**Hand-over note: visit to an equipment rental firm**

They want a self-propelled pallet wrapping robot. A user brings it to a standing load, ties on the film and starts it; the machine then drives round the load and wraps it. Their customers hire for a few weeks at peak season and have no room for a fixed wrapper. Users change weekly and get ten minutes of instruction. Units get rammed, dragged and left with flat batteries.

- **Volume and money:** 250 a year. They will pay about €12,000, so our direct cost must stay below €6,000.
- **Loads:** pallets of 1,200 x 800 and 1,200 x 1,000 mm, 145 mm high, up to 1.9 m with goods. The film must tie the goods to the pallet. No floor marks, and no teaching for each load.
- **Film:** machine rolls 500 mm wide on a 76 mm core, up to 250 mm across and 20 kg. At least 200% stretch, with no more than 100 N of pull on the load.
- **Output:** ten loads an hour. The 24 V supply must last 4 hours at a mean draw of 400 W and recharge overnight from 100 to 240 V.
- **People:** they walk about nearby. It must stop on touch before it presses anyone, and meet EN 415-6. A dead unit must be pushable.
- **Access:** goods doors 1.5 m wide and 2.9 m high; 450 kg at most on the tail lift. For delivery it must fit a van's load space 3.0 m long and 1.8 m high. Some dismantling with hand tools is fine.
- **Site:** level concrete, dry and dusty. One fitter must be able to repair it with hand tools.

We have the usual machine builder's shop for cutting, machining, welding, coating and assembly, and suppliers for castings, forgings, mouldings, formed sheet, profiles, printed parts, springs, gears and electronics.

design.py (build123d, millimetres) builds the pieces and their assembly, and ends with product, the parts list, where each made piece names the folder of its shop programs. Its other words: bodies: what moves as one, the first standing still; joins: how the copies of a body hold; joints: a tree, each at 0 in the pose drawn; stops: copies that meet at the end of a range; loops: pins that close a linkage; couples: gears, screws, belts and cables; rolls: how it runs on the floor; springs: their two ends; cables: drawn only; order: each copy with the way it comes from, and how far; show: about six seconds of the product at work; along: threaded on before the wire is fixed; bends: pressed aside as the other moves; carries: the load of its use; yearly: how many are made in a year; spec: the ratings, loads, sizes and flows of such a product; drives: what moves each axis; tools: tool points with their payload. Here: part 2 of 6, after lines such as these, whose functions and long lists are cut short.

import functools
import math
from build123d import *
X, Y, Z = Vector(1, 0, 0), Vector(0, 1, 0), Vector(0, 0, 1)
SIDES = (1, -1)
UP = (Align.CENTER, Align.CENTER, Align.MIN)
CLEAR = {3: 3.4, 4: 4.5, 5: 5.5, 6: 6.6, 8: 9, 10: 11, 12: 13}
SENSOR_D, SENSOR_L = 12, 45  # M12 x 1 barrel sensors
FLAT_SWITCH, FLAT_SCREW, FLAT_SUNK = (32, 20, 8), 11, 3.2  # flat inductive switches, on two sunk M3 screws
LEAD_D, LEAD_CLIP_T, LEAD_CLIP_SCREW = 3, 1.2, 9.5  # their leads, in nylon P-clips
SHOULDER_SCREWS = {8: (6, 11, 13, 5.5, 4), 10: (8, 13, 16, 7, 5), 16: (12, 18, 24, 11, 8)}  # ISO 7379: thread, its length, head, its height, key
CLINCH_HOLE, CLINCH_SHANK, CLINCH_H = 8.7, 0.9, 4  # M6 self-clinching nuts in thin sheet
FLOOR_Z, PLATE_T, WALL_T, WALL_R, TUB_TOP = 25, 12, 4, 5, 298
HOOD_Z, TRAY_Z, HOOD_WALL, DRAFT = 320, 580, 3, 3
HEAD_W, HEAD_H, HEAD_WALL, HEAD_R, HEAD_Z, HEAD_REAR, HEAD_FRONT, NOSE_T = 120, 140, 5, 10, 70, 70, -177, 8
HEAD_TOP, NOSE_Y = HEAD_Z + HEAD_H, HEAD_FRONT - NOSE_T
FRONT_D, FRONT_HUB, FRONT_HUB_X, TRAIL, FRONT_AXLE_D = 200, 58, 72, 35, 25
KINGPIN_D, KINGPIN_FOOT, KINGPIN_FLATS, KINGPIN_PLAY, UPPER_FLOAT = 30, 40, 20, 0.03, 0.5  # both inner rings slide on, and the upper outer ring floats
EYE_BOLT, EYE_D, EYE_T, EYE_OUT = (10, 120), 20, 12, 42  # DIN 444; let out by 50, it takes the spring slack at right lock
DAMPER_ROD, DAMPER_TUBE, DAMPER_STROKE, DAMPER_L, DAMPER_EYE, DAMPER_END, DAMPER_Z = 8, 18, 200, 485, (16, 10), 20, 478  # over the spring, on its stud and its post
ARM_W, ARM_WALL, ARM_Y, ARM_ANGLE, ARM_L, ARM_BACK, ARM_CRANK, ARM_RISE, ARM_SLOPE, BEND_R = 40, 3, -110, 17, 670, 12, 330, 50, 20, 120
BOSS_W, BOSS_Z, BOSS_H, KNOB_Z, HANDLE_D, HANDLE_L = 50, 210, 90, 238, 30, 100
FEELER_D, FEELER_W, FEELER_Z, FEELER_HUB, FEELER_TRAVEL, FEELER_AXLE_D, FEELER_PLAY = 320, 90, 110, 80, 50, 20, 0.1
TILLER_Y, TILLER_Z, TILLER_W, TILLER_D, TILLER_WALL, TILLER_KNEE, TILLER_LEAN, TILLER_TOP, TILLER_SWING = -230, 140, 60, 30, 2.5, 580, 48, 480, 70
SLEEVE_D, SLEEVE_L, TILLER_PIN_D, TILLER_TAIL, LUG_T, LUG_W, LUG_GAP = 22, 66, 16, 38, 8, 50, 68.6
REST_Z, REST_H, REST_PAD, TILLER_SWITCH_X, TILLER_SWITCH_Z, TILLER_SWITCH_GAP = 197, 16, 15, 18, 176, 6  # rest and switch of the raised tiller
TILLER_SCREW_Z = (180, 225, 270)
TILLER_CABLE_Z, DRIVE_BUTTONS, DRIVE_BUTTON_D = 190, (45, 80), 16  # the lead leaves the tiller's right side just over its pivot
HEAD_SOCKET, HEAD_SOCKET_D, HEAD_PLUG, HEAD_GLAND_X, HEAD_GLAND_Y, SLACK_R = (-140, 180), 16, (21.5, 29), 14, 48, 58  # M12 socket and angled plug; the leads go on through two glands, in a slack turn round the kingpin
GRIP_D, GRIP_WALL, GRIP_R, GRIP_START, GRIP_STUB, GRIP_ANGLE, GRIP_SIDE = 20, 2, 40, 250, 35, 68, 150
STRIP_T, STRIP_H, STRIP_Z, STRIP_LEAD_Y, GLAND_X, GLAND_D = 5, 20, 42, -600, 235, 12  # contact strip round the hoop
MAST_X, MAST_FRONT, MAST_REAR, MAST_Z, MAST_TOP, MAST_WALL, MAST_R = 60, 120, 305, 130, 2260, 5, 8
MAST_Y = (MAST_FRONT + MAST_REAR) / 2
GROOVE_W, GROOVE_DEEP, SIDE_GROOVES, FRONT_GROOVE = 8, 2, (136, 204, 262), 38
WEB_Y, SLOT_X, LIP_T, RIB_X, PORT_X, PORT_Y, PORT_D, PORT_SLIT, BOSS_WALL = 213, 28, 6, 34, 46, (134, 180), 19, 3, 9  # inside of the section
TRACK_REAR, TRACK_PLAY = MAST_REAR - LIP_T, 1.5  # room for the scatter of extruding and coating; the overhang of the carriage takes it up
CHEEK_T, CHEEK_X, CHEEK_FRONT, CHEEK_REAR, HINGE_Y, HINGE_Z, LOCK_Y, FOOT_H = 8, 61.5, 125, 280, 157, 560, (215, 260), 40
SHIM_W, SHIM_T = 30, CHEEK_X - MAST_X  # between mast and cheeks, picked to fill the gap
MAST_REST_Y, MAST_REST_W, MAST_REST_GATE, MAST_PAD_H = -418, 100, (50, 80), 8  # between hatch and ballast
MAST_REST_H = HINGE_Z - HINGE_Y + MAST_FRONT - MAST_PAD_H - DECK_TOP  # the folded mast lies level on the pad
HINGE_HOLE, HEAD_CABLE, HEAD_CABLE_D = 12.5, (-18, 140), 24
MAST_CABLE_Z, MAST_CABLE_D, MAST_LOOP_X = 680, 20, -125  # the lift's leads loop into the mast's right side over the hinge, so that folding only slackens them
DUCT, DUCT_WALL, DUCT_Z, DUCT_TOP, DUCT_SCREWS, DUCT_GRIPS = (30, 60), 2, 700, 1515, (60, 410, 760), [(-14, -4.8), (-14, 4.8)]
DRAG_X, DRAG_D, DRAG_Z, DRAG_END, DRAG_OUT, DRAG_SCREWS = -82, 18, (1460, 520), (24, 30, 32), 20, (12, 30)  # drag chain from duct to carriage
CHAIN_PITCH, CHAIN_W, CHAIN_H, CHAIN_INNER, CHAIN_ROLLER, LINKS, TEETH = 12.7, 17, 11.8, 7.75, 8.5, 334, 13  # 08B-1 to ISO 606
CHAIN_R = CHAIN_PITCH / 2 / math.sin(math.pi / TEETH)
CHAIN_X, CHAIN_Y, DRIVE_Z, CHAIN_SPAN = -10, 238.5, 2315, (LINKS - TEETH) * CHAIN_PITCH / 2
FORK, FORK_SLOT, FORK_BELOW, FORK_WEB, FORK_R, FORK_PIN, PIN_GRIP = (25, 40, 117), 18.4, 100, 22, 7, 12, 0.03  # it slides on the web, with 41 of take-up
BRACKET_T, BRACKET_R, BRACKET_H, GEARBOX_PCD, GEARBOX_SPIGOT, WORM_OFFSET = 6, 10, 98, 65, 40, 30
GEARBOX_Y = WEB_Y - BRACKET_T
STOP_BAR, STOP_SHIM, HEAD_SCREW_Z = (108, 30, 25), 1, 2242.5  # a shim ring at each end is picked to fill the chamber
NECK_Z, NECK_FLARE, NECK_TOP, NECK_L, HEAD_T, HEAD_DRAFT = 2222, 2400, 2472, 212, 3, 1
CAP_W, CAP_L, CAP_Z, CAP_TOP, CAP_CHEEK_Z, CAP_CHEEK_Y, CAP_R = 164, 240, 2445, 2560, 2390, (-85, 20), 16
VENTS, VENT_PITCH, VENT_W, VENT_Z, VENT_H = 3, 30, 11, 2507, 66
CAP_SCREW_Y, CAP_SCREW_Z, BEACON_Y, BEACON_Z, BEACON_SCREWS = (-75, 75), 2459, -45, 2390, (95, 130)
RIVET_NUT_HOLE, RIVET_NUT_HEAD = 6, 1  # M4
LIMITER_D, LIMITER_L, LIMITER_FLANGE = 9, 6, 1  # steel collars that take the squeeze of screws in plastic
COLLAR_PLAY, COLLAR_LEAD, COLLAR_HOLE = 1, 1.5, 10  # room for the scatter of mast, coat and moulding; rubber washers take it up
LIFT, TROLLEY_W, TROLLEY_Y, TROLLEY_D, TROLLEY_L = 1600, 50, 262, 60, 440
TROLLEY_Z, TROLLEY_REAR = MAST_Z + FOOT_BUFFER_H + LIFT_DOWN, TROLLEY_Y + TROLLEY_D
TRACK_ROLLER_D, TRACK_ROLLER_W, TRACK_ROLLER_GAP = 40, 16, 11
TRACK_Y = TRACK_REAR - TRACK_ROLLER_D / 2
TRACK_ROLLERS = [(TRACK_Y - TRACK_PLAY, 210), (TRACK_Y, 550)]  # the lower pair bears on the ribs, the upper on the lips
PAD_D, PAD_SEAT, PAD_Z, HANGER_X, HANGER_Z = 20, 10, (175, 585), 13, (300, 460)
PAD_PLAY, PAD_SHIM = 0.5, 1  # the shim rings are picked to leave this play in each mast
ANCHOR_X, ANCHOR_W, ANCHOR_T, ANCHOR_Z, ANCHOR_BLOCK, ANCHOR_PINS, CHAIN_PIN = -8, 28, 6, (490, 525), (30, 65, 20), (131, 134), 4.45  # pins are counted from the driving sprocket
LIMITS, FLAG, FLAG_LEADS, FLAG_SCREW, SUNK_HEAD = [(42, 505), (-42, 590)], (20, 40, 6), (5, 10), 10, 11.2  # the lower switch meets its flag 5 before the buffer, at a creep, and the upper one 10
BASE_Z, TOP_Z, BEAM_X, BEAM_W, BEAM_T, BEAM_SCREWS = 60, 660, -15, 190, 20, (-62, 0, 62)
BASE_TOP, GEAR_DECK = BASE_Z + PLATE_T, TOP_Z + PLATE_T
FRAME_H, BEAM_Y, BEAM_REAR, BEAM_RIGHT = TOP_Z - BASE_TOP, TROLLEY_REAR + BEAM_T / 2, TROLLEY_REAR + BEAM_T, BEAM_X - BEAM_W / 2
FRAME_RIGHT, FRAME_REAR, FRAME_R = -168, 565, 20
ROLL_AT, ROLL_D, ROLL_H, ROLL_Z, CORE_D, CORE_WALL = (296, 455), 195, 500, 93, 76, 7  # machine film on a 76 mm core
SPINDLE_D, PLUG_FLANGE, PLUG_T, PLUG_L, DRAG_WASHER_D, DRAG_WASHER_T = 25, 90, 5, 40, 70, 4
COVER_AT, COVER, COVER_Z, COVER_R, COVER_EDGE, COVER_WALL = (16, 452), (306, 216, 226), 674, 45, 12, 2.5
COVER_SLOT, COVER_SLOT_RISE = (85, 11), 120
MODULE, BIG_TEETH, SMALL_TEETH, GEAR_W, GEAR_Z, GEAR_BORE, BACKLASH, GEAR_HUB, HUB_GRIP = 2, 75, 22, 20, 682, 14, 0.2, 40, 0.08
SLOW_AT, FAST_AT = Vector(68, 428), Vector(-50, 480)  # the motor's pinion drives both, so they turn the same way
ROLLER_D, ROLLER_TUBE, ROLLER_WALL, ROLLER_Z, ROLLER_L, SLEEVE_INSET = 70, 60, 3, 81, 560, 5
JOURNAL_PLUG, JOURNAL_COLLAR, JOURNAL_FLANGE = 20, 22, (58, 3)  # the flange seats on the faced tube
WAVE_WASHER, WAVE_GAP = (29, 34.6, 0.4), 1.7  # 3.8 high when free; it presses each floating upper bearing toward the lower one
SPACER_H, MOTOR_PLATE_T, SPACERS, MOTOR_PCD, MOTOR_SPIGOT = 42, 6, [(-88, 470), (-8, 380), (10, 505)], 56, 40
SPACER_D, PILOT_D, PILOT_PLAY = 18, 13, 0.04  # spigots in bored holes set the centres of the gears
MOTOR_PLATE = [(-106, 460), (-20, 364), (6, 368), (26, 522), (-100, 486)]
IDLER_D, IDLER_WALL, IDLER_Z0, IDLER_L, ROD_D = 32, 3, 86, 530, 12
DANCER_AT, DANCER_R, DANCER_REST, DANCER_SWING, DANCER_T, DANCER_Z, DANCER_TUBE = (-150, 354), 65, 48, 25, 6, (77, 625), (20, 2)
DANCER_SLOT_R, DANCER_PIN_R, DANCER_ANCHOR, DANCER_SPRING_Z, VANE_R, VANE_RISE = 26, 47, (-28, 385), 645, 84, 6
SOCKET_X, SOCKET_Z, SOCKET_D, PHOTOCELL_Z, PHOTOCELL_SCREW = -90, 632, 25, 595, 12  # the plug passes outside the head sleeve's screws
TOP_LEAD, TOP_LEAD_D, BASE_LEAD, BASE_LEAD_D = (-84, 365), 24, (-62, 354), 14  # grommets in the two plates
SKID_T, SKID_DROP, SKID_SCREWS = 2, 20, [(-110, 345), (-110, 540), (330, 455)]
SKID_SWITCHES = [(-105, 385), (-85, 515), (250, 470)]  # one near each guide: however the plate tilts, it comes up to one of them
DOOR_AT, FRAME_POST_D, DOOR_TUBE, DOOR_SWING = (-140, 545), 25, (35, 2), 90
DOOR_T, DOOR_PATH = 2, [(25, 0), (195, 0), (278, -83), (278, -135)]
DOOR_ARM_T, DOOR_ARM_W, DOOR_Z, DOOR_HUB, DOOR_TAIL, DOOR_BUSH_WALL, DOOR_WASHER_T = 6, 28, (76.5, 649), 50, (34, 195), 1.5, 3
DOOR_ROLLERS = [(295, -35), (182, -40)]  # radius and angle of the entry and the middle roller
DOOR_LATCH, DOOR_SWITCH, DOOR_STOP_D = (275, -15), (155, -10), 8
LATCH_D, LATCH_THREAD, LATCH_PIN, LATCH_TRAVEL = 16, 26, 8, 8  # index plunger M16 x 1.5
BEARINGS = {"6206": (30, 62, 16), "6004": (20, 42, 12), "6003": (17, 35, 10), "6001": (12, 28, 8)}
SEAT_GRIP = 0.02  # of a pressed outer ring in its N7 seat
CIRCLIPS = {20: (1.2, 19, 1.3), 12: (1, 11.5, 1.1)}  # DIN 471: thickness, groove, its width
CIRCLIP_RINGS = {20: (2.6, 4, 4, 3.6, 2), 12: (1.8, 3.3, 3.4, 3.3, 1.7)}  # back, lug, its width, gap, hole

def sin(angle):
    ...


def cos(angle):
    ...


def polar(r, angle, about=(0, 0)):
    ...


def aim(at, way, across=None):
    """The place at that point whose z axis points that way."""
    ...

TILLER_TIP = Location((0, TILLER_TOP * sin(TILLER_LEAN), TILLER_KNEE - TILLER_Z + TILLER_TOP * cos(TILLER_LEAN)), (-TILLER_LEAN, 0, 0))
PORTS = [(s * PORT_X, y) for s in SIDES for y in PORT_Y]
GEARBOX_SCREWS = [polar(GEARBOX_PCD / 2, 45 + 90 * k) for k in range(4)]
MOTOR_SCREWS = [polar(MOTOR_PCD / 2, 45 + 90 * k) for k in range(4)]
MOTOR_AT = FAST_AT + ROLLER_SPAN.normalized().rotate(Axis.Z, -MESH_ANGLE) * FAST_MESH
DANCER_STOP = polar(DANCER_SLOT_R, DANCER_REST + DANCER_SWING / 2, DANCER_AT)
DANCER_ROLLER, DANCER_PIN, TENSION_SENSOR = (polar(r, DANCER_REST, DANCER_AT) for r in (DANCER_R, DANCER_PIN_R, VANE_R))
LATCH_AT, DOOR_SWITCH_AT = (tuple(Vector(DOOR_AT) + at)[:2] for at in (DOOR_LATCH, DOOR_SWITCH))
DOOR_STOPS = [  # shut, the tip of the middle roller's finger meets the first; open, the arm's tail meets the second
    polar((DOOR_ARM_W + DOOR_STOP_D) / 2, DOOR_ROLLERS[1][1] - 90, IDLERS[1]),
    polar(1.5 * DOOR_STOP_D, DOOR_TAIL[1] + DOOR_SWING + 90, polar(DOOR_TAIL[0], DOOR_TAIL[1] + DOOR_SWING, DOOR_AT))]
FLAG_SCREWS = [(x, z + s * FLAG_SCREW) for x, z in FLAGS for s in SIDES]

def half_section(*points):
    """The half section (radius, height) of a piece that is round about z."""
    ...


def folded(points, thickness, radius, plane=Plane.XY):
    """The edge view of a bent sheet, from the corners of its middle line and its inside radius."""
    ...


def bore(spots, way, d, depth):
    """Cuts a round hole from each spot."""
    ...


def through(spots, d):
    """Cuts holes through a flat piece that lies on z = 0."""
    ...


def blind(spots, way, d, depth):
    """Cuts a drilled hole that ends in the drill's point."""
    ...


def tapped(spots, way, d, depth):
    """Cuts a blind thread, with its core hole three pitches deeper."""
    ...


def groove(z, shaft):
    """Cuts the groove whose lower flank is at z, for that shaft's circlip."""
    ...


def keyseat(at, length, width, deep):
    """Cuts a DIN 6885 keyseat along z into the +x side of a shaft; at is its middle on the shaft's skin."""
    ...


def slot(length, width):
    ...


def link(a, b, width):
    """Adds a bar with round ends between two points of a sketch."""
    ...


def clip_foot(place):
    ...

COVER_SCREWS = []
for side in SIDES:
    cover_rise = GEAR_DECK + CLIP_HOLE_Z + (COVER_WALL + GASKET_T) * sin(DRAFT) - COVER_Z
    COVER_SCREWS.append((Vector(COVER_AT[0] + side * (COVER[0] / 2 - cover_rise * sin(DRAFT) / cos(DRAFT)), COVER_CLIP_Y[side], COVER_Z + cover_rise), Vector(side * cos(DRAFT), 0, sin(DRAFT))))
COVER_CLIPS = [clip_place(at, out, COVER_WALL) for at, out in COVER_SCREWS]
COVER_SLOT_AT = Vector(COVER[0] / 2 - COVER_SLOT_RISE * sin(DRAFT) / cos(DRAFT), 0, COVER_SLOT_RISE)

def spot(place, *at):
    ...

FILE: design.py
def make_steering_head():
    with BuildPart() as head:
        with BuildSketch(Plane.XZ.offset(-HEAD_REAR)):
            RectangleRounded(HEAD_W, HEAD_H, HEAD_R)
            RectangleRounded(HEAD_W - 2 * HEAD_WALL, HEAD_H - 2 * HEAD_WALL, HEAD_R - HEAD_WALL, mode=Mode.SUBTRACT)
        extrude(amount=HEAD_REAR - HEAD_FRONT)
        bore([(0, 0, -HEAD_H / 2)], Z, KINGPIN_FOOT, HEAD_H)
        bore([(-HEAD_W / 2, TRAIL, FRONT_D / 2 - HEAD_Z - HEAD_H / 2)], X, FRONT_AXLE_D, HEAD_W)
        bore([(-HEAD_W / 2, HEAD_SOCKET[0], HEAD_SOCKET[1] - HEAD_Z - HEAD_H / 2)], X, HEAD_SOCKET_D, HEAD_WALL)  # M16 x 1.5
        bore([(s * HEAD_GLAND_X, HEAD_GLAND_Y, HEAD_H / 2) for s in SIDES], -Z, GLAND_D, HEAD_WALL)  # M12 x 1.5
    return head.part


def make_nose_plate():
    with BuildPart() as plate:
        with BuildSketch():
            RectangleRounded(HEAD_W, HEAD_H, HEAD_R)
        extrude(amount=NOSE_T)
        through([(TILLER_SWITCH_X, TILLER_SWITCH_Z - HEAD_Z - HEAD_H / 2)], SENSOR_D)
    return plate.part


REST_L = NOSE_Y - TILLER_Y - TILLER_D / 2 - REST_PAD


def make_tiller_rest():
    """As wide as the tiller, so that both its side walls bear."""
    with BuildPart() as rest:
        Box(TILLER_W, REST_H, REST_L, align=UP)
    return rest.part


def make_tiller_pad():
    with BuildPart() as pad:
        Box(TILLER_W, REST_H, REST_PAD, align=UP)
    return pad.part


def make_tiller_pin():
    """The bolt clamps it between the lugs; the tiller's bushes turn on it."""
    with BuildPart() as pin:
        Cylinder(TILLER_PIN_D / 2, LUG_GAP)
        chamfer(pin.edges().filter_by(GeomType.CIRCLE), 0.4)
        Cylinder(5.25, LUG_GAP, mode=Mode.SUBTRACT)
    return pin.part


def make_tiller_lug():
    reach = NOSE_Y - TILLER_Y
    with BuildPart() as lug:
        with BuildSketch():
            Circle(LUG_W / 2)
            Rectangle(reach, LUG_W, align=(Align.MIN, Align.CENTER))
        extrude(amount=LUG_T)
        through([(0, 0)], CLEAR[10])
    return lug.part


FRONT_CLIP_X = FRONT_HUB_X + FRONT_HUB + 3.5


def make_front_axle():
    r, end = FRONT_AXLE_D / 2, FRONT_CLIP_X + 5
    half = [(r, FRONT_HUB_X - 0.5), (r - 0.5, FRONT_HUB_X), (9.95, FRONT_HUB_X), (9.95, end - 1), (8.95, end), (0, end)]
    with BuildPart() as axle:
        revolve(half_section(*((x, -z) for x, z in reversed(half)), *half), Axis.Z)
        groove(FRONT_CLIP_X - 0.1, 20)
        groove(-FRONT_CLIP_X - CIRCLIPS[20][0], 20)
    return axle.part


ARM_RAMP = ARM_RISE * cos(ARM_SLOPE) / sin(ARM_SLOPE)
ARM_PATH = [(-ARM_BACK, 0), (ARM_CRANK, 0), (ARM_CRANK + ARM_RAMP, ARM_RISE), (ARM_L - BOSS_W / 2, ARM_RISE)]
TILLER_PATH = [(0, -TILLER_TAIL), (0, TILLER_KNEE - TILLER_Z), (TILLER_TIP.position.Y, TILLER_TIP.position.Z)]


def bent_box(path, width, depth, wall):
    """Rectangular tube along corner points (y, z), bent across its depth."""
    with BuildPart() as tube:
        with BuildLine(Plane.YZ) as line:
            FilletPolyline(*path, radius=BEND_R)
        start = Vector(0, *path[0])
        with BuildSketch(Plane(start, x_dir=X, z_dir=Vector(0, *path[1]) - start)):
            RectangleRounded(width, depth, wall + 1)
            RectangleRounded(width - 2 * wall, depth - 2 * wall, 1, mode=Mode.SUBTRACT)
        sweep(path=line.wire())
    return tube.part


def make_feeler_arm():
    return bent_box(ARM_PATH, ARM_W, ARM_W, ARM_WALL)


def make_feeler_boss():
    with BuildPart() as boss:
        Box(BOSS_W, BOSS_W, BOSS_H, align=UP)
        bore([(0, 0, 0)], Z, FEELER_AXLE_D, BOSS_H)
        bore([(BOSS_W / 2, 0, KNOB_Z - BOSS_Z)], -X, 8, BOSS_W / 2)  # M8 for the knob
    return boss.part


FEELER_FOOT, FEELER_TOP = FEELER_Z - FEELER_HUB / 2 - 5, BOSS_Z + BOSS_H + 5


def make_feeler_axle():
    r, top = FEELER_AXLE_D / 2, FEELER_TOP - FEELER_FOOT
    low, high = FEELER_Z + FEELER_HUB / 2 - FEELER_FOOT, BOSS_Z - FEELER_TRAVEL - FEELER_FOOT
    with BuildPart() as axle:
        revolve(half_section((0, 0), (r - 1, 0), (r, 1), (r, low), (12.5, low), (12.5, high), (r - FEELER_PLAY / 2, high), (r - FEELER_PLAY / 2, top - 1), (r - 1, top), (0, top)), Axis.Z)
        groove(5 - CIRCLIPS[20][2], 20)
        groove(top - 5 - 0.1, 20)
        tapped([(0, 0, top)], -Z, 8, 18)  # for the handle that it is lifted by
    return axle.part


def make_feeler_spacer():
    return make_washer(FEELER_AXLE_D + 1, FEELER_AXLE_D + 5, FEELER_HUB - 2 * BEARINGS["6004"][2])


def make_tiller():
    with BuildPart() as tiller:
        add(bent_box(TILLER_PATH, TILLER_W, TILLER_D, TILLER_WALL))
        bore([(-TILLER_W / 2, 0, 0)], X, SLEEVE_D, TILLER_W)
        bore([(-TILLER_W / 2, 0, TILLER_CABLE_Z - TILLER_Z)], X, GLAND_D, 2 * TILLER_WALL)  # M12 x 1.5
        bore([(0, -TILLER_D / 2, z - TILLER_Z) for z in TILLER_SCREW_Z], Y, 6, 2 * TILLER_WALL)  # M6
        bore([spot(TILLER_TIP, 0, -TILLER_D / 2, -back) for back in DRIVE_BUTTONS], Vector(0, cos(TILLER_LEAN), -sin(TILLER_LEAN)), DRIVE_BUTTON_D, 2 * TILLER_WALL)  # M16 x 1
    return tiller.part


def make_tiller_sleeve():
    with BuildPart() as sleeve:
        Cylinder(SLEEVE_D / 2, SLEEVE_L)
        Cylinder(TILLER_PIN_D / 2 + 1, SLEEVE_L, mode=Mode.SUBTRACT)
    return sleeve.part


def make_tiller_grip():
    with BuildPart() as grip:
        with BuildLine() as line:
            stub = Line((0, 0), (GRIP_STUB, 0))
            first = JernArc(stub @ 1, stub % 1, GRIP_R, GRIP_ANGLE)
            side = PolarLine(first @ 1, GRIP_SIDE, GRIP_ANGLE)
            second = JernArc(side @ 1, side % 1, GRIP_R, 180 - GRIP_ANGLE)
            Line(second @ 1, (0, (second @ 1).Y))
        with BuildSketch(Plane.YZ):
            Circle(GRIP_D / 2)
            Circle(GRIP_D / 2 - GRIP_WALL, mode=Mode.SUBTRACT)
        sweep(path=line.wire())
    return grip.part


# ---------------------------------------------------------------- mast

def mast_section():
    """The extrusion: a closed front chamber for the cables, an open rear one for chain and trolley."""
    inside, rib = MAST_X - MAST_WALL, TRACK_REAR - TRACK_ROLLER_D - TRACK_PLAY
    with BuildSketch() as section:
        with Locations((0, MAST_Y)):
            RectangleRounded(2 * MAST_X, MAST_REAR - MAST_FRONT, MAST_R)
        for y0, y1, x in ((MAST_FRONT + MAST_WALL, WEB_Y, inside), (WEB_Y + MAST_WALL, rib - LIP_T, inside), (rib, TRACK_REAR, inside), (WEB_Y + 20, TRACK_Y, RIB_X), (TRACK_Y, MAST_REAR + 5, SLOT_X)):
            with Locations((0, (y0 + y1) / 2)):
                RectangleRounded(2 * x, y1 - y0, 1, mode=Mode.SUBTRACT)
        with Locations(*PORTS):
            Circle(PORT_D / 2)
        with Locations(*((s * (PORT_X + 5), y) for s in SIDES for y in PORT_Y)):
            Rectangle(10, PORT_D)
        with Locations(*((s * (MAST_X - BOSS_WALL / 2), HINGE_Y) for s in SIDES)):
            Rectangle(BOSS_WALL, PORT_Y[1] - PORT_Y[0])
        with Locations(*((s * PORT_X, PORT_Y[0] - 5) for s in SIDES)):
            Rectangle(PORT_D, 10)
        with Locations(*PORTS):
            Circle(3.4, mode=Mode.SUBTRACT)  # screw ports at the core size of M8
        with Locations(*((s * (PORT_X - PORT_D / 2), y) for s in SIDES for y in PORT_Y)):
            Rectangle(PORT_D, PORT_SLIT, mode=Mode.SUBTRACT)  # open to the chamber, so that the die needs no mandrel for them
        with Locations(*((s * MAST_X, y) for s in SIDES for y in SIDE_GROOVES)):
            Rectangle(2 * GROOVE_DEEP, GROOVE_W, mode=Mode.SUBTRACT)
        with Locations(*((s * FRONT_GROOVE, MAST_FRONT) for s in SIDES)):
            Rectangle(GROOVE_W, 2 * GROOVE_DEEP, mode=Mode.SUBTRACT)
    return section.sketch


def make_mast():
    length = MAST_TOP - MAST_Z
    with BuildPart() as mast:
        extrude(mast_section(), length)
        bore([(x, y, 0) for x, y in PORTS], Z, 8, 24)  # M8 at both ends
        bore([(x, y, length) for x, y in PORTS], -Z, 8, 24)
        bore([(-MAST_X, HINGE_Y, MAST_CABLE_Z - MAST_Z)], X, MAST_CABLE_D, BOSS_WALL)
        bore([(0, MAST_FRONT, HEAD_SCREW_Z - MAST_Z)], Y, 6, MAST_WALL)  # M6
        bore([(x, MAST_REAR, z - MAST_Z) for x, z in FLAG_SCREWS], -Y, 5, LIP_T)  # M5
        bore([(-MAST_X, HINGE_Y, DUCT_Z + z - MAST_Z) for z in DUCT_SCREWS], X, 5, BOSS_WALL)  # M5
        for s in SIDES:
            bore([(s * MAST_X, HINGE_Y, HINGE_Z - MAST_Z)], -X * s, HINGE_HOLE, BOSS_WALL)
            bore([(s * MAST_X, HINGE_Y, HEAD_SCREW_Z - MAST_Z)], -X * s, 6, BOSS_WALL)  # M6
            bore([(s * MAST_X, TRACK_Y, HEAD_SCREW_Z - MAST_Z)], -X * s, CLEAR[6], MAST_WALL)
    return mast.part


def make_mast_foot():
    with BuildPart() as foot:
        with Locations((0, MAST_Y)):
            Box(2 * MAST_X, MAST_REAR - MAST_FRONT, FOOT_H, align=UP)
        through(PORTS, CLEAR[8])
        through([(CHAIN_X, CHAIN_Y)], CLEAR[10])
        tapped([(0, TRACK_Y, FOOT_H)], -Z, 8, 16)
        for s in SIDES:
            tapped([(s * MAST_X, y, FOOT_H / 2) for y in LOCK_Y], -X * s, 10, 25)
    return foot.part


def make_mast_shim():
    """It takes both lock screws, or the hinge bolt."""
    holes = [(y - LOCK_Y[0], 0) for y in LOCK_Y]
    with BuildPart() as shim:
        with BuildSketch():
            link(*holes, SHIM_W)
        extrude(amount=SHIM_T)
        through(holes, CLEAR[12])
    return shim.part


def make_mast_rest():
    """Flat, with the robot's z along y. The steering's leads pass through its gate."""
    with BuildPart() as rest:
        with BuildSketch():
            Rectangle(MAST_REST_W, MAST_REST_H, align=(Align.CENTER, Align.MIN))
            RectangleRounded(MAST_REST_GATE[0], 2 * MAST_REST_GATE[1], 10, mode=Mode.SUBTRACT)
        extrude(amount=PLATE_T)
    return rest.part


def make_mast_pad():
    with BuildPart() as pad:
        Box(MAST_REST_W, PLATE_T, MAST_PAD_H, align=UP)
    return pad.part


def make_limit_flag():
    with BuildPart() as flag:
        Box(*FLAG, align=UP)
        with Locations(*((0, s * FLAG_SCREW, FLAG[2]) for s in SIDES)):
            CounterSinkHole(CLEAR[5] / 2, SUNK_HEAD / 2, counter_sink_angle=90)
    return flag.part


def make_cable_duct():
    with BuildPart() as duct:
        with BuildSketch():
            RectangleRounded(*DUCT, DUCT_WALL + 1)
            RectangleRounded(DUCT[0] - 2 * DUCT_WALL, DUCT[1] - 2 * DUCT_WALL, 1, mode=Mode.SUBTRACT)
        extrude(amount=DUCT_TOP - DUCT_Z)
        bore([(DUCT[0] / 2, 0, z) for z in DUCT_SCREWS], -X, CLEAR[5], DUCT_WALL)
        bore([(-DUCT[0] / 2, 0, z) for z in DUCT_SCREWS], X, 11, DUCT_WALL)  # screw and key go in here
        bore([(DRAG_X + MAST_X + DUCT[0] / 2, DUCT[1] / 2, DRAG_Z[0] + z - DUCT_Z) for z in DRAG_SCREWS], -Y, RIVET_NUT_HOLE, DUCT_WALL)
    return duct.part


def make_tension_fork():
    """The idler's axis is the y axis."""
    with BuildPart() as fork:
        with Locations((0, 0, -FORK_BELOW)):
            Box(*FORK, align=UP)
        with BuildSketch(Plane.YZ):
            with Locations((0, FORK_WEB - FORK_BELOW)):
                RectangleRounded(FORK_SLOT, 2 * FORK[2], FORK_R, align=(Align.CENTER, Align.MIN))
        extrude(amount=FORK[0], both=True, mode=Mode.SUBTRACT)
        bore([(0, -FORK[1] / 2, 0)], Y, FORK_PIN - PIN_GRIP, FORK[1])
        bore([(0, 0, -FORK_BELOW)], Z, 10, FORK_WEB + 5)  # M10 for the jack screw
    return fork.part


def make_motor_bracket():
    y, z = WEB_Y - BRACKET_T / 2, DRIVE_Z - MAST_TOP
    with BuildPart() as bracket:
        extrude(folded([(MAST_FRONT + 2, BRACKET_T / 2), (y, BRACKET_T / 2), (y, BRACKET_H)], BRACKET_T, BRACKET_R, Plane.YZ), MAST_X - 3, both=True)
        bore([(x, y, 0) for x, y in PORTS], Z, CLEAR[8], BRACKET_T)
        bore([(*HEAD_CABLE, 0)], Z, HEAD_CABLE_D, BRACKET_T)
        bore([(CHAIN_X, GEARBOX_Y, z)], Y, GEARBOX_SPIGOT + 0.4, BRACKET_T)
        bore([(CHAIN_X + x, GEARBOX_Y, z + up) for x, up in GEARBOX_SCREWS], Y, CLEAR[6], BRACKET_T)
    return bracket.part


def make_stop_bar():
    with BuildPart() as bar:
        Box(*STOP_BAR)
        tapped([(0, 0, -STOP_BAR[2] / 2)], Z, 8, 16)
        for s in SIDES:
            tapped([(s * STOP_BAR[0] / 2, 0, 0)], -X * s, 6, 16)
    return bar.part


HEAD_LEAN = sin(HEAD_DRAFT) / cos(HEAD_DRAFT)


def cap_side(z):
    return CAP_W / 2 - (z - CAP_CHEEK_Z) * HEAD_LEAN


NECK_X = cap_side(CAP_SCREW_Z) - HEAD_T - RIVET_NUT_HEAD - 0.2  # outside of the sleeve, at the cap's screws
COLLAR_X = MAST_X + COLLAR_PLAY + HEAD_T + (HEAD_SCREW_Z - NECK_Z) * HEAD_LEAN  # and at its own
CAP_NUTS = [aim((s * NECK_X, MAST_Y + y, CAP_SCREW_Z), (s, 0, -HEAD_LEAN)) for s in SIDES for y in CAP_SCREW_Y]
BEACON = Location((-cap_side(BEACON_Z), MAST_Y + BEACON_Y, BEACON_Z), (0, HEAD_DRAFT, 0))
BEACON_NUTS = [BEACON * aim((0, 0, z), -X) for z in BEACON_SCREWS]
BEACON_LEAD = spot(BEACON, 0, 0, sum(BEACON_SCREWS) / 2)


def sleeve_body(inset):
    """Its lower edge is z = 0, about the middle of the mast."""
    collar = (MAST_X + COLLAR_PLAY + HEAD_T, (MAST_REAR - MAST_FRONT) / 2 + COLLAR_PLAY + HEAD_T, MAST_R + HEAD_T, NECK_Z)
    neck = (NECK_X, NECK_L / 2, CAP_R - HEAD_T, CAP_SCREW_Z)
    with BuildPart() as body:
        for z, (x, y, r, datum) in ((NECK_Z, collar), (MAST_TOP, collar), (NECK_FLARE, neck), (NECK_TOP, neck)):
            grow = (z - datum) * HEAD_LEAN - inset
            with BuildSketch(Plane.XY.offset(z - NECK_Z)):
                RectangleRounded(2 * (x + grow), 2 * (y + grow), r + grow)
        loft(ruled=True)
    return body.part


def sleeve_lead_in():
    """The chamfer that leads the sleeve onto the mast."""
    with BuildPart() as room:
        for z, grow in ((0, COLLAR_LEAD), (COLLAR_LEAD, COLLAR_LEAD * HEAD_LEAN)):
            with BuildSketch(Plane.XY.offset(z)):
                RectangleRounded(2 * (MAST_X + COLLAR_PLAY + grow), MAST_REAR - MAST_FRONT + 2 * (COLLAR_PLAY + grow), MAST_R + grow)
        loft(ruled=True)
    return room.part


def make_head_sleeve():
    origin = Vector(0, MAST_Y, NECK_Z)
    with BuildPart() as sleeve:
        add(sleeve_body(0))
        add(sleeve_body(HEAD_T), mode=Mode.SUBTRACT)
        add(sleeve_lead_in(), mode=Mode.SUBTRACT)
        for s in SIDES:
            bore([Vector(s * (COLLAR_X + 1), y, HEAD_SCREW_Z) - origin for y in (HINGE_Y, TRACK_Y)], -X * s, COLLAR_HOLE, 6)
        bore([Vector(0, MAST_FRONT + MAST_X - COLLAR_X - 1, HEAD_SCREW_Z) - origin], Y, COLLAR_HOLE, 6)
        for nut in CAP_NUTS:
            bore([spot(nut, 0, 0, 1) - origin], -nut.z_axis.direction, RIVET_NUT_HOLE, 6)
    return sleeve.part


def cap_body(inset):
    """Its top is z = 0, about the middle of the mast."""
    with BuildPart() as body:
        with BuildSketch(Plane.XY.offset(CAP_CHEEK_Z - CAP_TOP)):
            RectangleRounded(CAP_W - 2 * inset, CAP_L - 2 * inset, CAP_R - inset)
        extrude(amount=CAP_TOP - CAP_CHEEK_Z - inset, taper=HEAD_DRAFT)
        fillet(body.edges().group_by(Axis.Z)[-1], 10 - inset)
    return body.part


def under_cap():
    """What lies under the cap's lower edge, which steps down to two cheeks."""
    low, cheek = CAP_Z - CAP_TOP, CAP_CHEEK_Z - CAP_TOP + 1
    with BuildPart() as room:
        with BuildSketch(Plane.YZ) as step:
            Polygon((-CAP_L, low), (CAP_CHEEK_Y[0], low), (CAP_CHEEK_Y[0] + 45, cheek + 12), (CAP_CHEEK_Y[1], cheek), (CAP_L, cheek), (CAP_L, cheek - 50), (-CAP_L, cheek - 50), align=None)
            fillet([v for v in step.vertices() if abs(v.X) < CAP_L / 2], 25)
        extrude(amount=CAP_W, both=True)
    return room.part


def vent_slots():
    with BuildPart() as slots:
        with BuildSketch(Plane.XZ.offset(CAP_L / 4)):
            with Locations((0, VENT_Z - CAP_TOP)), GridLocations(VENT_PITCH, 0, VENTS, 1):
                SlotOverall(VENT_H, VENT_W, rotation=90)
        extrude(amount=CAP_L / 2)
    return slots.part


def make_head_cap():
    origin = Vector(0, MAST_Y, CAP_TOP)
    with BuildPart() as cap:
        add(cap_body(0))
        for room in (cap_body(HEAD_T), under_cap(), vent_slots()):
            add(room, mode=Mode.SUBTRACT)
        for nut in CAP_NUTS:
            bore([nut.position - origin], nut.z_axis.direction, 5, 8)
        for at, d in (*((nut.position, RIVET_NUT_HOLE) for nut in BEACON_NUTS), (BEACON_LEAD, 8)):
            bore([at - origin - BEACON.x_axis.direction], BEACON.x_axis.direction, d, 6)
    return cap.part


# ---------------------------------------------------------------- trolley

ANCHOR_SCREWS, ANCHOR_Y = [(ANCHOR_X, z) for z in ANCHOR_Z], TROLLEY_Y - ANCHOR_BLOCK[2]
HANGER_SCREWS = [(s * HANGER_X, z) for s in SIDES for z in HANGER_Z]


def make_trolley():
    with BuildPart() as bar:
        with Locations((0, TROLLEY_Y + TROLLEY_D / 2)):
            Box(TROLLEY_W, TROLLEY_D, TROLLEY_L, align=UP)
        bore([(-TROLLEY_W / 2, y, z - TROLLEY_Z) for y, z in TRACK_ROLLERS], X, 10, TROLLEY_W)  # M10
        for s in SIDES:
            blind([(s * TROLLEY_W / 2, TRACK_Y, z - TROLLEY_Z) for z in PAD_Z], -X * s, PAD_D - 8, PAD_SEAT + 4)
        tapped([(x, TROLLEY_Y, z - TROLLEY_Z) for x, z in ANCHOR_SCREWS], Y, 8, 22)
        tapped([(x, TROLLEY_REAR, z - TROLLEY_Z) for x, z in HANGER_SCREWS], -Y, 8, 24)
    return bar.part

PAD_L = MAST_X - MAST_WALL - TROLLEY_W / 2 - PAD_PLAY - PAD_SHIM


def make_side_pad():
    r, stem = PAD_D / 2, (PAD_D - 8) / 2 + 0.05
    with BuildPart() as pad:
        revolve(half_section((0, -PAD_SEAT), (stem - 1, -PAD_SEAT), (stem, 1 - PAD_SEAT), (stem, 0), (r, 0), (r, PAD_L - 1.5), (r - 1.5, PAD_L), (0, PAD_L)), Axis.Z)
    return pad.part


def make_anchor_block():
    with BuildPart() as block:
        Box(*ANCHOR_BLOCK, align=UP)
        through([(0, z - sum(ANCHOR_Z) / 2) for z in ANCHOR_Z], CLEAR[8])
    return block.part


def make_chain_anchor():
    """Flat, with the robot's z along y. Its nose stands in the chain as a link of three pitches, and a connecting link pins each end of the chain to it."""
    upper, lower = ((CHAIN_X + CHAIN_R, DRIVE_Z - k * CHAIN_PITCH) for k in ANCHOR_PINS)
    middle = (ANCHOR_X, (upper[1] + lower[1]) / 2)
    with BuildPart() as anchor:
        with BuildSketch():
            link(lower, upper, CHAIN_H)
            link((ANCHOR_X, ANCHOR_Z[0]), middle, ANCHOR_W)
            with Locations(middle):
                Rectangle(upper[0] - ANCHOR_X, 1.5 * CHAIN_PITCH, align=(Align.MIN, Align.CENTER))
        extrude(amount=ANCHOR_T)
        through([upper, lower], CLEAR[4])
        through(ANCHOR_SCREWS, CLEAR[8])
    return anchor.part


# ---------------------------------------------------------------- film carriage

FRAME_SCREWS = [*((x, BEAM_Y) for x in BEAM_SCREWS), DOOR_AT]
SKID_SWITCH_SCREWS = [(x + s * FLAT_SCREW, y) for x, y in SKID_SWITCHES for s in SIDES]
BASE_CLIPS = [(-10, SKID_SWITCHES[1][1]), (170, SKID_SWITCHES[2][1])]  # where the lead between the switches is held
BEAM_CLIPS = (160, 340, 520)


def carriage_outline(with_roll):
    """Both plates reach from the beam to the door's post; the lower one has a tongue under the roll."""
    left = COVER_AT[0] + COVER[0] / 2
    tongue = [(left, ROLL_AT[1] - 75), (ROLL_AT[0] + 60, ROLL_AT[1] - 60), (ROLL_AT[0] + 60, ROLL_AT[1] + 60)] if with_roll else []
    with BuildSketch() as outline:
        Polygon((FRAME_RIGHT, TROLLEY_REAR), (left, TROLLEY_REAR), *tongue, (left, FRAME_REAR), (FRAME_RIGHT, FRAME_REAR), align=None)
        fillet([v for v in outline.vertices() if v.X > 0 and not (with_roll and abs(v.X - left) < 1 and v.Y < ROLL_AT[1])], COVER_R)
        fillet([v for v in outline.vertices() if v.X < 0 or (with_roll and abs(v.X - left) < 0.01 and v.Y < ROLL_AT[1])], FRAME_R)
    return outline.sketch


def bearing_seats(z, way):
    _, seat, width = BEARINGS["6003"]
    bore([(at.X, at.Y, z) for at in (SLOW_AT, FAST_AT)], way, seat, width)
    through([SLOW_AT, FAST_AT], seat - 6)


def make_bottom_plate():
    with BuildPart() as plate:
        extrude(carriage_outline(True), PLATE_T)
        bearing_seats(PLATE_T, -Z)
        through(FRAME_SCREWS, CLEAR[8])
        through([DANCER_AT], CLEAR[6])
        through([ROLL_AT], CLEAR[10])
        through(SKID_SCREWS, 6)  # M6
        through(SKID_SWITCH_SCREWS, 3)  # M3
        through([(x, y - LEAD_CLIP_SCREW) for x, y in BASE_CLIPS], 4)  # M4
        through([BASE_LEAD], BASE_LEAD_D)
    return plate.part


def make_top_plate():
    with BuildPart() as plate:
        extrude(carriage_outline(False), PLATE_T)
        bearing_seats(0, Z)
        through(SPACERS, PILOT_D)
        through(FRAME_SCREWS, CLEAR[8])
        through([DANCER_AT], CLEAR[6])
        through([DANCER_STOP, DANCER_ANCHOR, *(clip_foot(place) for place in COVER_CLIPS)], 6)  # M6
        through([TENSION_SENSOR, DOOR_SWITCH_AT], SENSOR_D)
        through([TOP_LEAD], TOP_LEAD_D)
        through(DOOR_STOPS, DOOR_STOP_D - PIN_GRIP)
        through([LATCH_AT], LATCH_PIN + 0.5)
    return plate.part


def make_safety_plate():
    with BuildPart() as plate:
        extrude(carriage_outline(True), SKID_T)
        through(SKID_SCREWS, 8.6)
    return plate.part


def make_carriage_beam():
    with BuildPart() as beam:
        with Locations((BEAM_X, 0)):
            Box(BEAM_W, BEAM_T, FRAME_H, align=UP)
        tapped([(x, 0, 0) for x in BEAM_SCREWS], Z, 8, 22)
        tapped([(x, 0, FRAME_H) for x in BEAM_SCREWS], -Z, 8, 22)
        bore([(x, -BEAM_T / 2, z - BASE_TOP) for x, z in HANGER_SCREWS], Y, CLEAR[8], BEAM_T)
        bore([(SOCKET_X, -BEAM_T / 2, SOCKET_Z - BASE_TOP)], Y, SOCKET_D, BEAM_T)  # M25 x 1.5
        tapped([(DRAG_X, -BEAM_T / 2, DRAG_Z[1] + z - BASE_TOP) for z in DRAG_SCREWS], Y, 4, 12)
        tapped([(BASE_LEAD[0] + LEAD_CLIP_SCREW, BEAM_T / 2, z - BASE_TOP) for z in BEAM_CLIPS], -Y, 4, 10)
        bore([(x, -BEAM_T / 2, z - BASE_TOP) for x, z in LIMITS], Y, SENSOR_D, BEAM_T)
        tapped([(BEAM_RIGHT, 0, PHOTOCELL_Z - BASE_TOP + s * PHOTOCELL_SCREW) for s in SIDES], X, 4, 12)
    return beam.part


def rod(d, length, thread, grooves=(), belly=None):
    """A round bar with a thread in each end, circlip grooves at these heights, and a thicker part between its bearings."""
    with BuildPart() as bar:
        Cylinder(d / 2, length, align=UP)
        chamfer(bar.edges().filter_by(GeomType.CIRCLE), 0.5)
        if belly:
            with Locations((0, 0, belly[0])):
                Cylinder(d / 2 + 1, belly[1] - belly[0], align=UP)
        tapped([(0, 0, 0)], Z, thread, 2 * thread + 5)
        tapped([(0, 0, length)], -Z, thread, 2 * thread + 5)
        for z in grooves:
            groove(z, d)
    return bar.part


ROD_CLIP = CIRCLIPS[ROD_D][0]
IDLER_CLIPS = (IDLER_Z0 - ROD_CLIP, IDLER_Z0 + IDLER_L + 0.2)
IDLER_SHOULDERS = (IDLER_Z0 + BEARINGS["6001"][2], IDLER_Z0 + IDLER_L - BEARINGS["6001"][2])
PIVOT_CLIPS = (DANCER_Z[0] - 1 - ROD_CLIP, DANCER_Z[1] + DANCER_T + 1.3)
DANCER_AXLE_Z, DOOR_FOOT = DANCER_Z[0] + DANCER_T, DOOR_Z[0] + DOOR_ARM_T
DOOR_H = DOOR_Z[1] - DOOR_FOOT


def make_frame_post():
    return rod(FRAME_POST_D, FRAME_H, 8)


def make_carriage_door():
    """The guard over both stretch rollers, welded between the door's arms."""
    with BuildPart() as door:
        extrude(folded(DOOR_PATH, DOOR_T, DOOR_T), DOOR_H, dir=Z)
    return door.part


def make_door_arm():
    """It follows the guard to the entry roller; a curved finger swings the middle roller in between the stretch rollers."""
    entry, middle = (polar(*roller) for roller in DOOR_ROLLERS)
    spine = [(0, 0), *DOOR_PATH[1:], entry]
    with BuildPart() as arm:
        with BuildSketch():
            Circle(DOOR_HUB / 2)
            for a, b in (*zip(spine, spine[1:]), (DOOR_PATH[1], DOOR_LATCH)):
                link(a, b, DOOR_ARM_W)
            link((0, 0), polar(*DOOR_TAIL), 2 * DOOR_STOP_D)
            with BuildLine(mode=Mode.PRIVATE) as finger:
                CenterArc((0, 0), DOOR_ROLLERS[1][0], -2, DOOR_ROLLERS[1][1] + 2)
            SlotArc(finger.edge(), DOOR_ARM_W)
        extrude(amount=DOOR_ARM_T)
        through([(0, 0)], FRAME_POST_D + 2 * DOOR_BUSH_WALL)
        through([entry, middle], CLEAR[6])
        through([DOOR_LATCH], LATCH_D)  # M16 x 1.5
    return arm.part


def make_door_tube():
    """Carries the film's pull on the lower arm up to the latch."""
    d, wall = DOOR_TUBE
    return make_washer(d - 2 * wall, d, DOOR_H)


def make_idler_axle():
    return rod(ROD_D, DOOR_H, 6, [z - DOOR_FOOT for z in IDLER_CLIPS], [z - DOOR_FOOT for z in IDLER_SHOULDERS])


def make_dancer_pivot():
    return rod(ROD_D, FRAME_H, 6, [z - BASE_TOP for z in PIVOT_CLIPS])


def make_dancer_axle():
    return rod(ROD_D, DANCER_Z[1] - DANCER_AXLE_Z, 6, [z - DANCER_AXLE_Z for z in IDLER_CLIPS], [z - DANCER_AXLE_Z for z in IDLER_SHOULDERS])


def make_guide_roller():
    seat, width = BEARINGS["6001"][1] - SEAT_GRIP, BEARINGS["6001"][2]
    r, inside = IDLER_D / 2, IDLER_D / 2 - IDLER_WALL
    with BuildPart() as roller:
        revolve(half_section((r, 0), (r, IDLER_L), (seat / 2 + 0.4, IDLER_L), (seat / 2, IDLER_L - 0.4), (seat / 2, IDLER_L - width), (inside, IDLER_L - width),
                             (inside, width), (seat / 2, width), (seat / 2, 0.4), (seat / 2 + 0.4, 0)), Axis.Z)
    return roller.part


def make_dancer_arm():
    """It lies along x. As it swings, the spiral edge of its vane uncovers the tension sensor."""
    with BuildPart() as arm:
        with BuildSketch():
            link((0, 0), (DANCER_R, 0), 24)
            link((0, 0), (DANCER_SLOT_R, 0), 34)
            with BuildLine():
                edge = ThreePointArc(*(polar(VANE_R + VANE_RISE * 1.4 * k, DANCER_SWING * (0.7 * k - 0.5)) for k in (-1, 0, 1)))
                Polyline(edge @ 1, (DANCER_R, 0), polar(DANCER_R, -DANCER_SWING), edge @ 0)
            make_face()
        extrude(amount=DANCER_T)
        with BuildSketch():
            with BuildLine(mode=Mode.PRIVATE) as track:
                CenterArc((0, 0), DANCER_SLOT_R, 0.4 - DANCER_SWING / 2, DANCER_SWING - 0.8)
            SlotArc(track.edge(), 8.4)  # the stop screw ends the swing both ways
        extrude(amount=DANCER_T, mode=Mode.SUBTRACT)
        through([(0, 0)], ROD_D + 2)
        through([(DANCER_PIN_R, 0)], 6)  # M6
        through([(DANCER_R, 0)], CLEAR[6])
    return arm.part


def make_dancer_tube():
    """Carries the spring's torque from the upper arm to the lower."""
    d, wall = DANCER_TUBE
    return make_washer(d - 2 * wall, d, DANCER_Z[1] - DANCER_AXLE_Z)


def make_roller_tube():
    with BuildPart() as tube:
        Cylinder(ROLLER_TUBE / 2, ROLLER_L, align=UP)
        Cylinder(ROLLER_TUBE / 2 - ROLLER_WALL, ROLLER_L, align=UP, mode=Mode.SUBTRACT)
    return tube.part


def make_roller_sleeve():
    with BuildPart() as sleeve:
        Cylinder(ROLLER_D / 2, ROLLER_L - 2 * SLEEVE_INSET, align=UP)
        Cylinder(ROLLER_TUBE / 2 + 0.05, ROLLER_L - 2 * SLEEVE_INSET, align=UP, mode=Mode.SUBTRACT)
    return sleeve.part


def journal(collar, beyond):
    """A plug for the tube below z = 0, a flange, a collar, a bearing seat."""
    plug, seat, (flange, thick) = ROLLER_TUBE / 2 - ROLLER_WALL - 0.1, BEARINGS["6003"][0] / 2, JOURNAL_FLANGE
    return half_section((0, -JOURNAL_PLUG), (plug - 1, -JOURNAL_PLUG), (plug, 1 - JOURNAL_PLUG), (plug, 0), (flange / 2, 0), (flange / 2, thick),
                        (JOURNAL_COLLAR / 2, thick), (JOURNAL_COLLAR / 2, collar), (seat, collar), *beyond)


def make_lower_journal():
    d, _, width = BEARINGS["6003"]
    collar = ROLLER_Z - BASE_TOP
    with BuildPart() as part:
        revolve(journal(collar, [(d / 2, collar + width - 0.5), (d / 2 - 0.5, collar + width), (0, collar + width)]), Axis.Z)
    return part.part


ROLLER_TOP = ROLLER_Z + ROLLER_L
KEY_L, KEY_W, KEY_DEEP, KEYWAY_DEEP = 16, 5, 3, 2.3  # DIN 6885 for a 14 mm shaft


def make_upper_journal():
    r, step, top = BEARINGS["6003"][0] / 2, GEAR_Z - ROLLER_TOP, GEAR_Z + GEAR_W - 0.5 - ROLLER_TOP
    seat = GEAR_BORE / 2 - 0.01
    with BuildPart() as part:
        revolve(journal(TOP_Z - WAVE_GAP - ROLLER_TOP, [(r, step - 0.5), (r - 0.5, step), (seat, step), (seat, top - 0.5), (seat - 0.5, top), (0, top)]), Axis.Z)
        keyseat((GEAR_BORE / 2, 0, step + GEAR_W / 2), KEY_L, KEY_W, KEY_DEEP)
        tapped([(0, 0, top)], -Z, 5, 14)
    return part.part


def keyway():
    Box(GEAR_BORE / 2 + KEYWAY_DEEP, KEY_W, GEAR_W, align=(Align.MIN, Align.CENTER, Align.MIN), mode=Mode.SUBTRACT)


def gear(teeth, hole):
    """An involute spur gear with a tooth on +x."""
    pitch = MODULE * teeth / 2
    base, root, tip = pitch * cos(20), pitch - 1.25 * MODULE, pitch + MODULE

    def half_angle(r):
        a = math.acos(base / max(r, base))
        return math.degrees((math.pi * MODULE - BACKLASH) / 4 / pitch + math.tan(math.radians(20)) - math.radians(20) - math.tan(a) + a)

    start = max(base, root)
    radii = (start, (start + tip) / 2, tip)
    with BuildPart() as wheel:
        with BuildSketch():
            with BuildLine():
                for k in range(teeth):
                    middle = 360 * k / teeth
                    for s in SIDES:
                        ThreePointArc(*(polar(r, middle + s * half_angle(r)) for r in radii))
                        if start > root:
                            Line(polar(root, middle + s * half_angle(start)), polar(start, middle + s * half_angle(start)))
                    Line(*(polar(tip, middle + s * half_angle(tip)) for s in SIDES))
                    Line(polar(root, middle + half_angle(start)), polar(root, middle + 360 / teeth - half_angle(start)))
            make_face()
            Circle(hole / 2, mode=Mode.SUBTRACT)
        extrude(amount=GEAR_W)
    return wheel.part


def make_stretch_wheel():
    return gear(BIG_TEETH, GEAR_HUB - HUB_GRIP)


def make_stretch_pinion():
    with BuildPart() as pinion:
        add(gear(SMALL_TEETH, GEAR_BORE))
        keyway()
    return pinion.part


def hub_blank():
    with BuildPart() as hub:
        Cylinder(GEAR_HUB / 2, GEAR_W, align=UP)
        chamfer(hub.edges().filter_by(GeomType.CIRCLE), 1)
        through([(0, 0)], GEAR_BORE)
    return hub.part


def make_gear_hub():
    """Knurled, and pressed into the acetal wheel."""
    with BuildPart() as hub:
        add(hub_blank())
        keyway()
    return hub.part


def make_motor_plate():
    with BuildPart() as plate:
        with BuildSketch() as outline:
            Polygon(*MOTOR_PLATE, align=None)
            fillet(outline.vertices(), 10)
        extrude(amount=MOTOR_PLATE_T)
        through([MOTOR_AT], MOTOR_SPIGOT)
        through([MOTOR_AT + at for at in MOTOR_SCREWS], CLEAR[5])
        through(SPACERS[:2], PILOT_D)
        through(SPACERS[2:], PILOT_D + 0.5)  # two spacers locate the plate, the third only carries it
    return plate.part


def make_motor_spacer():
    r, pilot, low, high = SPACER_D / 2, (PILOT_D - PILOT_PLAY) / 2, 0.5 - PLATE_T, SPACER_H + MOTOR_PLATE_T - 0.5
    with BuildPart() as spacer:
        revolve(half_section((0, low), (pilot - 0.5, low), (pilot, low + 0.5), (pilot, 0), (r, 0), (r, SPACER_H), (pilot, SPACER_H), (pilot, high - 0.5), (pilot - 0.5, high), (0, high)), Axis.Z)
        tapped([(0, 0, low)], Z, 6, 16)
        tapped([(0, 0, high)], -Z, 6, 16)
    return spacer.part


@functools.cache
def cover_body(inset=0.0, below=0.0):
    grow = below * sin(DRAFT) / cos(DRAFT) - inset / cos(DRAFT)
    with BuildPart() as body:
        with BuildSketch(Plane.XY.offset(-below)):
            RectangleRounded(COVER[0] + 2 * grow, COVER[1] + 2 * grow, COVER_R + grow)
        extrude(amount=COVER[2] + below - inset, taper=DRAFT)
        fillet(body.edges().group_by(Axis.Z)[-1], COVER_EDGE - inset)
    return body.part


def make_carriage_cover():
    with BuildPart() as cover:
        add(cover_body())
        add(cover_body(COVER_WALL, 5), mode=Mode.SUBTRACT)
        for at, out in COVER_SCREWS:
            bore([at - Vector(*COVER_AT, COVER_Z) + out * 5], -out, 7, 15)
        extrude(Plane(COVER_SLOT_AT, x_dir=Y, z_dir=X.rotate(Axis.Y, DRAFT)) * slot(*COVER_SLOT), 3 * COVER_WALL, both=True, mode=Mode.SUBTRACT)
    return cover.part


def make_roll_spindle():
    length = ROLL_Z + ROLL_H + PLUG_T - BASE_TOP
    with BuildPart() as spindle:
        Cylinder(SPINDLE_D / 2, length, align=UP)
        chamfer(spindle.edges().group_by(Axis.Z)[-1], 2)
        chamfer(spindle.edges().group_by(Axis.Z)[0], 0.5)
        tapped([(0, 0, 0)], Z, 10, 24)
    return spindle.part


def make_core_plug():
    """Fits the 76 mm core of machine film."""
    r, hole = CORE_D / 2 - 0.1, SPINDLE_D / 2 + 0.2
    with BuildPart() as plug:
        revolve(half_section((hole + 1, -PLUG_T), (PLUG_FLANGE / 2 - 1, -PLUG_T), (PLUG_FLANGE / 2, 1 - PLUG_T), (PLUG_FLANGE / 2, 0), (r, 0), (r, PLUG_L / 2), (r - 4, PLUG_L), (hole + 1, PLUG_L),
                             (hole, PLUG_L - 1), (hole, 1 - PLUG_T)), Axis.Z)
    return plug.part


ROLL_SEAT_T = ROLL_Z - PLUG_T - DRAG_WASHER_T - BASE_TOP


def make_roll_seat():
    """Lifts the film to the rollers' faces."""
    return make_washer(SPINDLE_D + 1, DRAG_WASHER_D, ROLL_SEAT_T)


def make_drag_washer():
    return make_washer(SPINDLE_D + 1, DRAG_WASHER_D, DRAG_WASHER_T)


# ---------------------------------------------------------------- standard parts

def shank(d, length):
    revolve(half_section((0, 0), (0, -length), (d / 2 - 0.4, -length), (d / 2, 0.4 - length), (d / 2, 0)), Axis.Z)


def hexagon(flats, z, height, mode=Mode.ADD):
    with BuildSketch(Plane.XY.offset(z)) as outline:
        RegularPolygon(flats / 2, 6, major_radius=False)
    extrude(outline.sketch, height, mode=mode)


@functools.cache
def make_cap_screw(d, length):
    head, key = {3: (5.5, 2.5), 4: (7, 3), 5: (8.5, 4), 6: (10, 5), 8: (13, 6), 10: (16, 8)}[d]
    with BuildPart() as screw:
        Cylinder(head / 2, d, align=UP)
        chamfer(screw.edges().group_by(Axis.Z)[-1], d / 10)
        shank(d, length)
        hexagon(key, 0.45 * d, d, Mode.SUBTRACT)
    return screw.part


@functools.cache
def make_button_screw(d, length):
    head, key = {3: (5.7, 2), 4: (7.6, 2.5), 5: (9.5, 3), 6: (10.5, 4), 8: (14, 5), 10: (17.5, 6)}[d]
    high = 0.55 * d
    with BuildPart() as screw:
        revolve(half_section((0, 0), (head / 2, 0), (head / 2, 0.15 * high), (0.45 * head, 0.42 * high), (0.34 * head, 0.8 * high), (0.6 * key, high), (0, high)), Axis.Z)
        shank(d, length)
        hexagon(key, 0.4 * high, d, Mode.SUBTRACT)
    return screw.part


def make_rivet_nut():
    with BuildPart() as nut:
        revolve(half_section((2, RIVET_NUT_HEAD), (4.5, RIVET_NUT_HEAD), (4.5, 0), (2.95, 0), (2.95, -9.6), (2.55, -10), (2, -10)), Axis.Z)
    return nut.part


def make_limiter(length):
    top = length + LIMITER_FLANGE
    with BuildPart() as collar:
        revolve(half_section((3.2, 0), (LIMITER_D / 2, 0), (LIMITER_D / 2, length), (7, length), (7, top), (3.2, top)), Axis.Z)
    return collar.part


def make_clinch_nut():
    """It stands on z = 0, and its shank is pressed into the sheet below."""
    with BuildPart() as nut:
        revolve(half_section((3, -CLINCH_SHANK), (CLINCH_HOLE / 2, -CLINCH_SHANK), (CLINCH_HOLE / 2, 0), (5.5, 0), (5.5, CLINCH_H), (3, CLINCH_H)), Axis.Z)
    return nut.part


def make_sunk_screw():
    with BuildPart() as screw:
        revolve(half_section((0, 0), (0, -12), (2, -12), (2.5, -11.5), (2.5, -3.1), (SUNK_HEAD / 2, 0)), Axis.Z)
        hexagon(3, -1.9, 2, Mode.SUBTRACT)
    return screw.part


def make_latch_body():
    with BuildPart() as body:
        hexagon(19, 0, 8)
        shank(LATCH_D, LATCH_THREAD)
        Cylinder(LATCH_PIN / 2 + 0.03, 4 * LATCH_THREAD, mode=Mode.SUBTRACT)
    return body.part


def make_latch_pin():
    r, tip = LATCH_PIN / 2, -LATCH_THREAD - LATCH_TRAVEL
    with BuildPart() as pin:
        revolve(half_section((0, tip), (r - 0.6, tip), (r, tip + 0.6), (r, 8.3), (9.6, 8.3), (10, 17), (15.5, 25), (15.5, 30), (10, 36), (0, 37.3)), Axis.Z)
        fillet([e for e in pin.edges().filter_by(GeomType.CIRCLE) if e.center().Z > 10], 4)
    return pin.part


FLATS = {5: 8, 8: 13, 10: 16, 12: 18, 16: 24}


@functools.cache
def make_hex_bolt(d, length):
    with BuildPart() as bolt:
        hexagon(FLATS[d], 0, {8: 5.3, 10: 6.4, 12: 7.5}[d])
        shank(d, length)
    return bolt.part


def make_lock_nut(d):
    high, collar = {8: (6.8, 9.2), 10: (8.4, 11.4), 12: (10.8, 14.4)}[d]
    with BuildPart() as nut:
        hexagon(FLATS[d], 0, high)
        Cylinder(0.45 * FLATS[d], collar, align=UP)
        bore([(0, 0, 0)], Z, d, collar)
    return nut.part


def make_nut(d, high):
    with BuildPart() as nut:
        hexagon(FLATS[d], 0, high)
        bore([(0, 0, 0)], Z, d, high)
    return nut.part


def make_threaded_rod(length):
    with BuildPart() as bar:
        shank(8, length)
    return bar.part


def make_set_screw(d, length):
    with BuildPart() as screw:
        shank(d, length)
        hexagon(d / 2, -d / 2, d, Mode.SUBTRACT)
    return screw.part


@functools.cache
def make_shoulder_screw(d, length):
    thread, reach, head, high, key = SHOULDER_SCREWS[d]
    with BuildPart() as screw:
        Cylinder(d / 2, length, align=UP)
        with Locations((0, 0, length)):
            Cylinder(head / 2, high, align=UP)
        shank(thread, reach)
        hexagon(key, length + 0.4 * high, high, Mode.SUBTRACT)
    return screw.part


@functools.cache
def make_washer(hole, d, thickness):
    with BuildPart() as washer:
        Cylinder(d / 2, thickness, align=UP)
        Cylinder(hole / 2, thickness, align=UP, mode=Mode.SUBTRACT)
    return washer.part


def make_wave_washer():
    """Three waves, drawn 0.1 into the face on each side."""
    hole, d, thickness = WAVE_WASHER
    wave = (WAVE_GAP + 0.2 - thickness) / 2
    rims = [Edge.make_spline([(*polar(size / 2, a), wave * (1 + cos(3 * a)) - 0.1) for a in range(0, 360, 10)], periodic=True) for size in (hole, d)]
    with BuildPart() as washer:
        extrude(Face.make_surface_from_curves(*rims), thickness, dir=Z)
    return washer.part


def make_eye_bolt():
    """The eye's middle is the origin, and its hole lies along x."""
    d, length = EYE_BOLT
    with BuildPart() as bolt:
        Sphere(EYE_D / 2)
        Box(EYE_T, EYE_D, EYE_D, mode=Mode.INTERSECT)
        shank(d, length)
        bore([(-EYE_T / 2, 0, 0)], X, d, EYE_T)
    return bolt.part


def damper_eye(way):
    """A flat eye about z, with its neck that way along x."""
    d, thickness = DAMPER_EYE
    Cylinder(d / 2, thickness)
    with Locations((way * DAMPER_END / 2, 0, 0)):
        Box(DAMPER_END, 0.8 * d, thickness)
    Cylinder(4.05, thickness, mode=Mode.SUBTRACT)


def make_damper_tube():
    length = DAMPER_STROKE + 42
    with BuildPart() as tube:
        with Locations(aim((DAMPER_END, 0, 0), X)):
            Cylinder(DAMPER_TUBE / 2, length, align=UP)
        fillet(tube.edges().filter_by(GeomType.CIRCLE), 2)
        bore([(DAMPER_END + length, 0, 0)], -X, DAMPER_ROD + 0.1, length - 6)
        damper_eye(1)
    return tube.part


def make_damper_rod():
    with BuildPart() as bar:
        with Locations(aim((-DAMPER_END, 0, 0), -X)):
            Cylinder(DAMPER_ROD / 2, DAMPER_L - DAMPER_STROKE - 2 * DAMPER_END - 8, align=UP)
        damper_eye(-1)
    return bar.part


def make_round_bar(d, length):
    with BuildPart() as bar:
        Cylinder(d / 2, length, align=UP)
        chamfer(bar.edges().filter_by(GeomType.CIRCLE), 0.5)
    return bar.part


@functools.cache
def make_circlip(shaft):
    thickness, floor, _ = CIRCLIPS[shaft]
    back, lug, wide, gap, hole = CIRCLIP_RINGS[shaft]
    inner, across = floor / 2, (gap + wide) / 2
    with BuildPart() as clip:
        with BuildSketch() as flat:
            with Locations((0, 0.2 * back)):
                Circle(inner + 0.8 * back)
            with Locations(*((s * across, -0.6 * inner) for s in SIDES)):
                Rectangle(wide, inner + lug, align=(Align.CENTER, Align.MAX))
            Circle(inner + lug, mode=Mode.INTERSECT)
            Circle(inner, mode=Mode.SUBTRACT)
            Rectangle(gap, inner + 2 * lug, align=(Align.CENTER, Align.MAX), mode=Mode.SUBTRACT)
            fillet(flat.vertices(), 0.15 * back)
            with Locations(*((s * across, -math.sqrt((inner + lug - hole) ** 2 - across ** 2)) for s in SIDES)):
                Circle(hole / 2, mode=Mode.SUBTRACT)
        extrude(amount=thickness)
    return clip.part
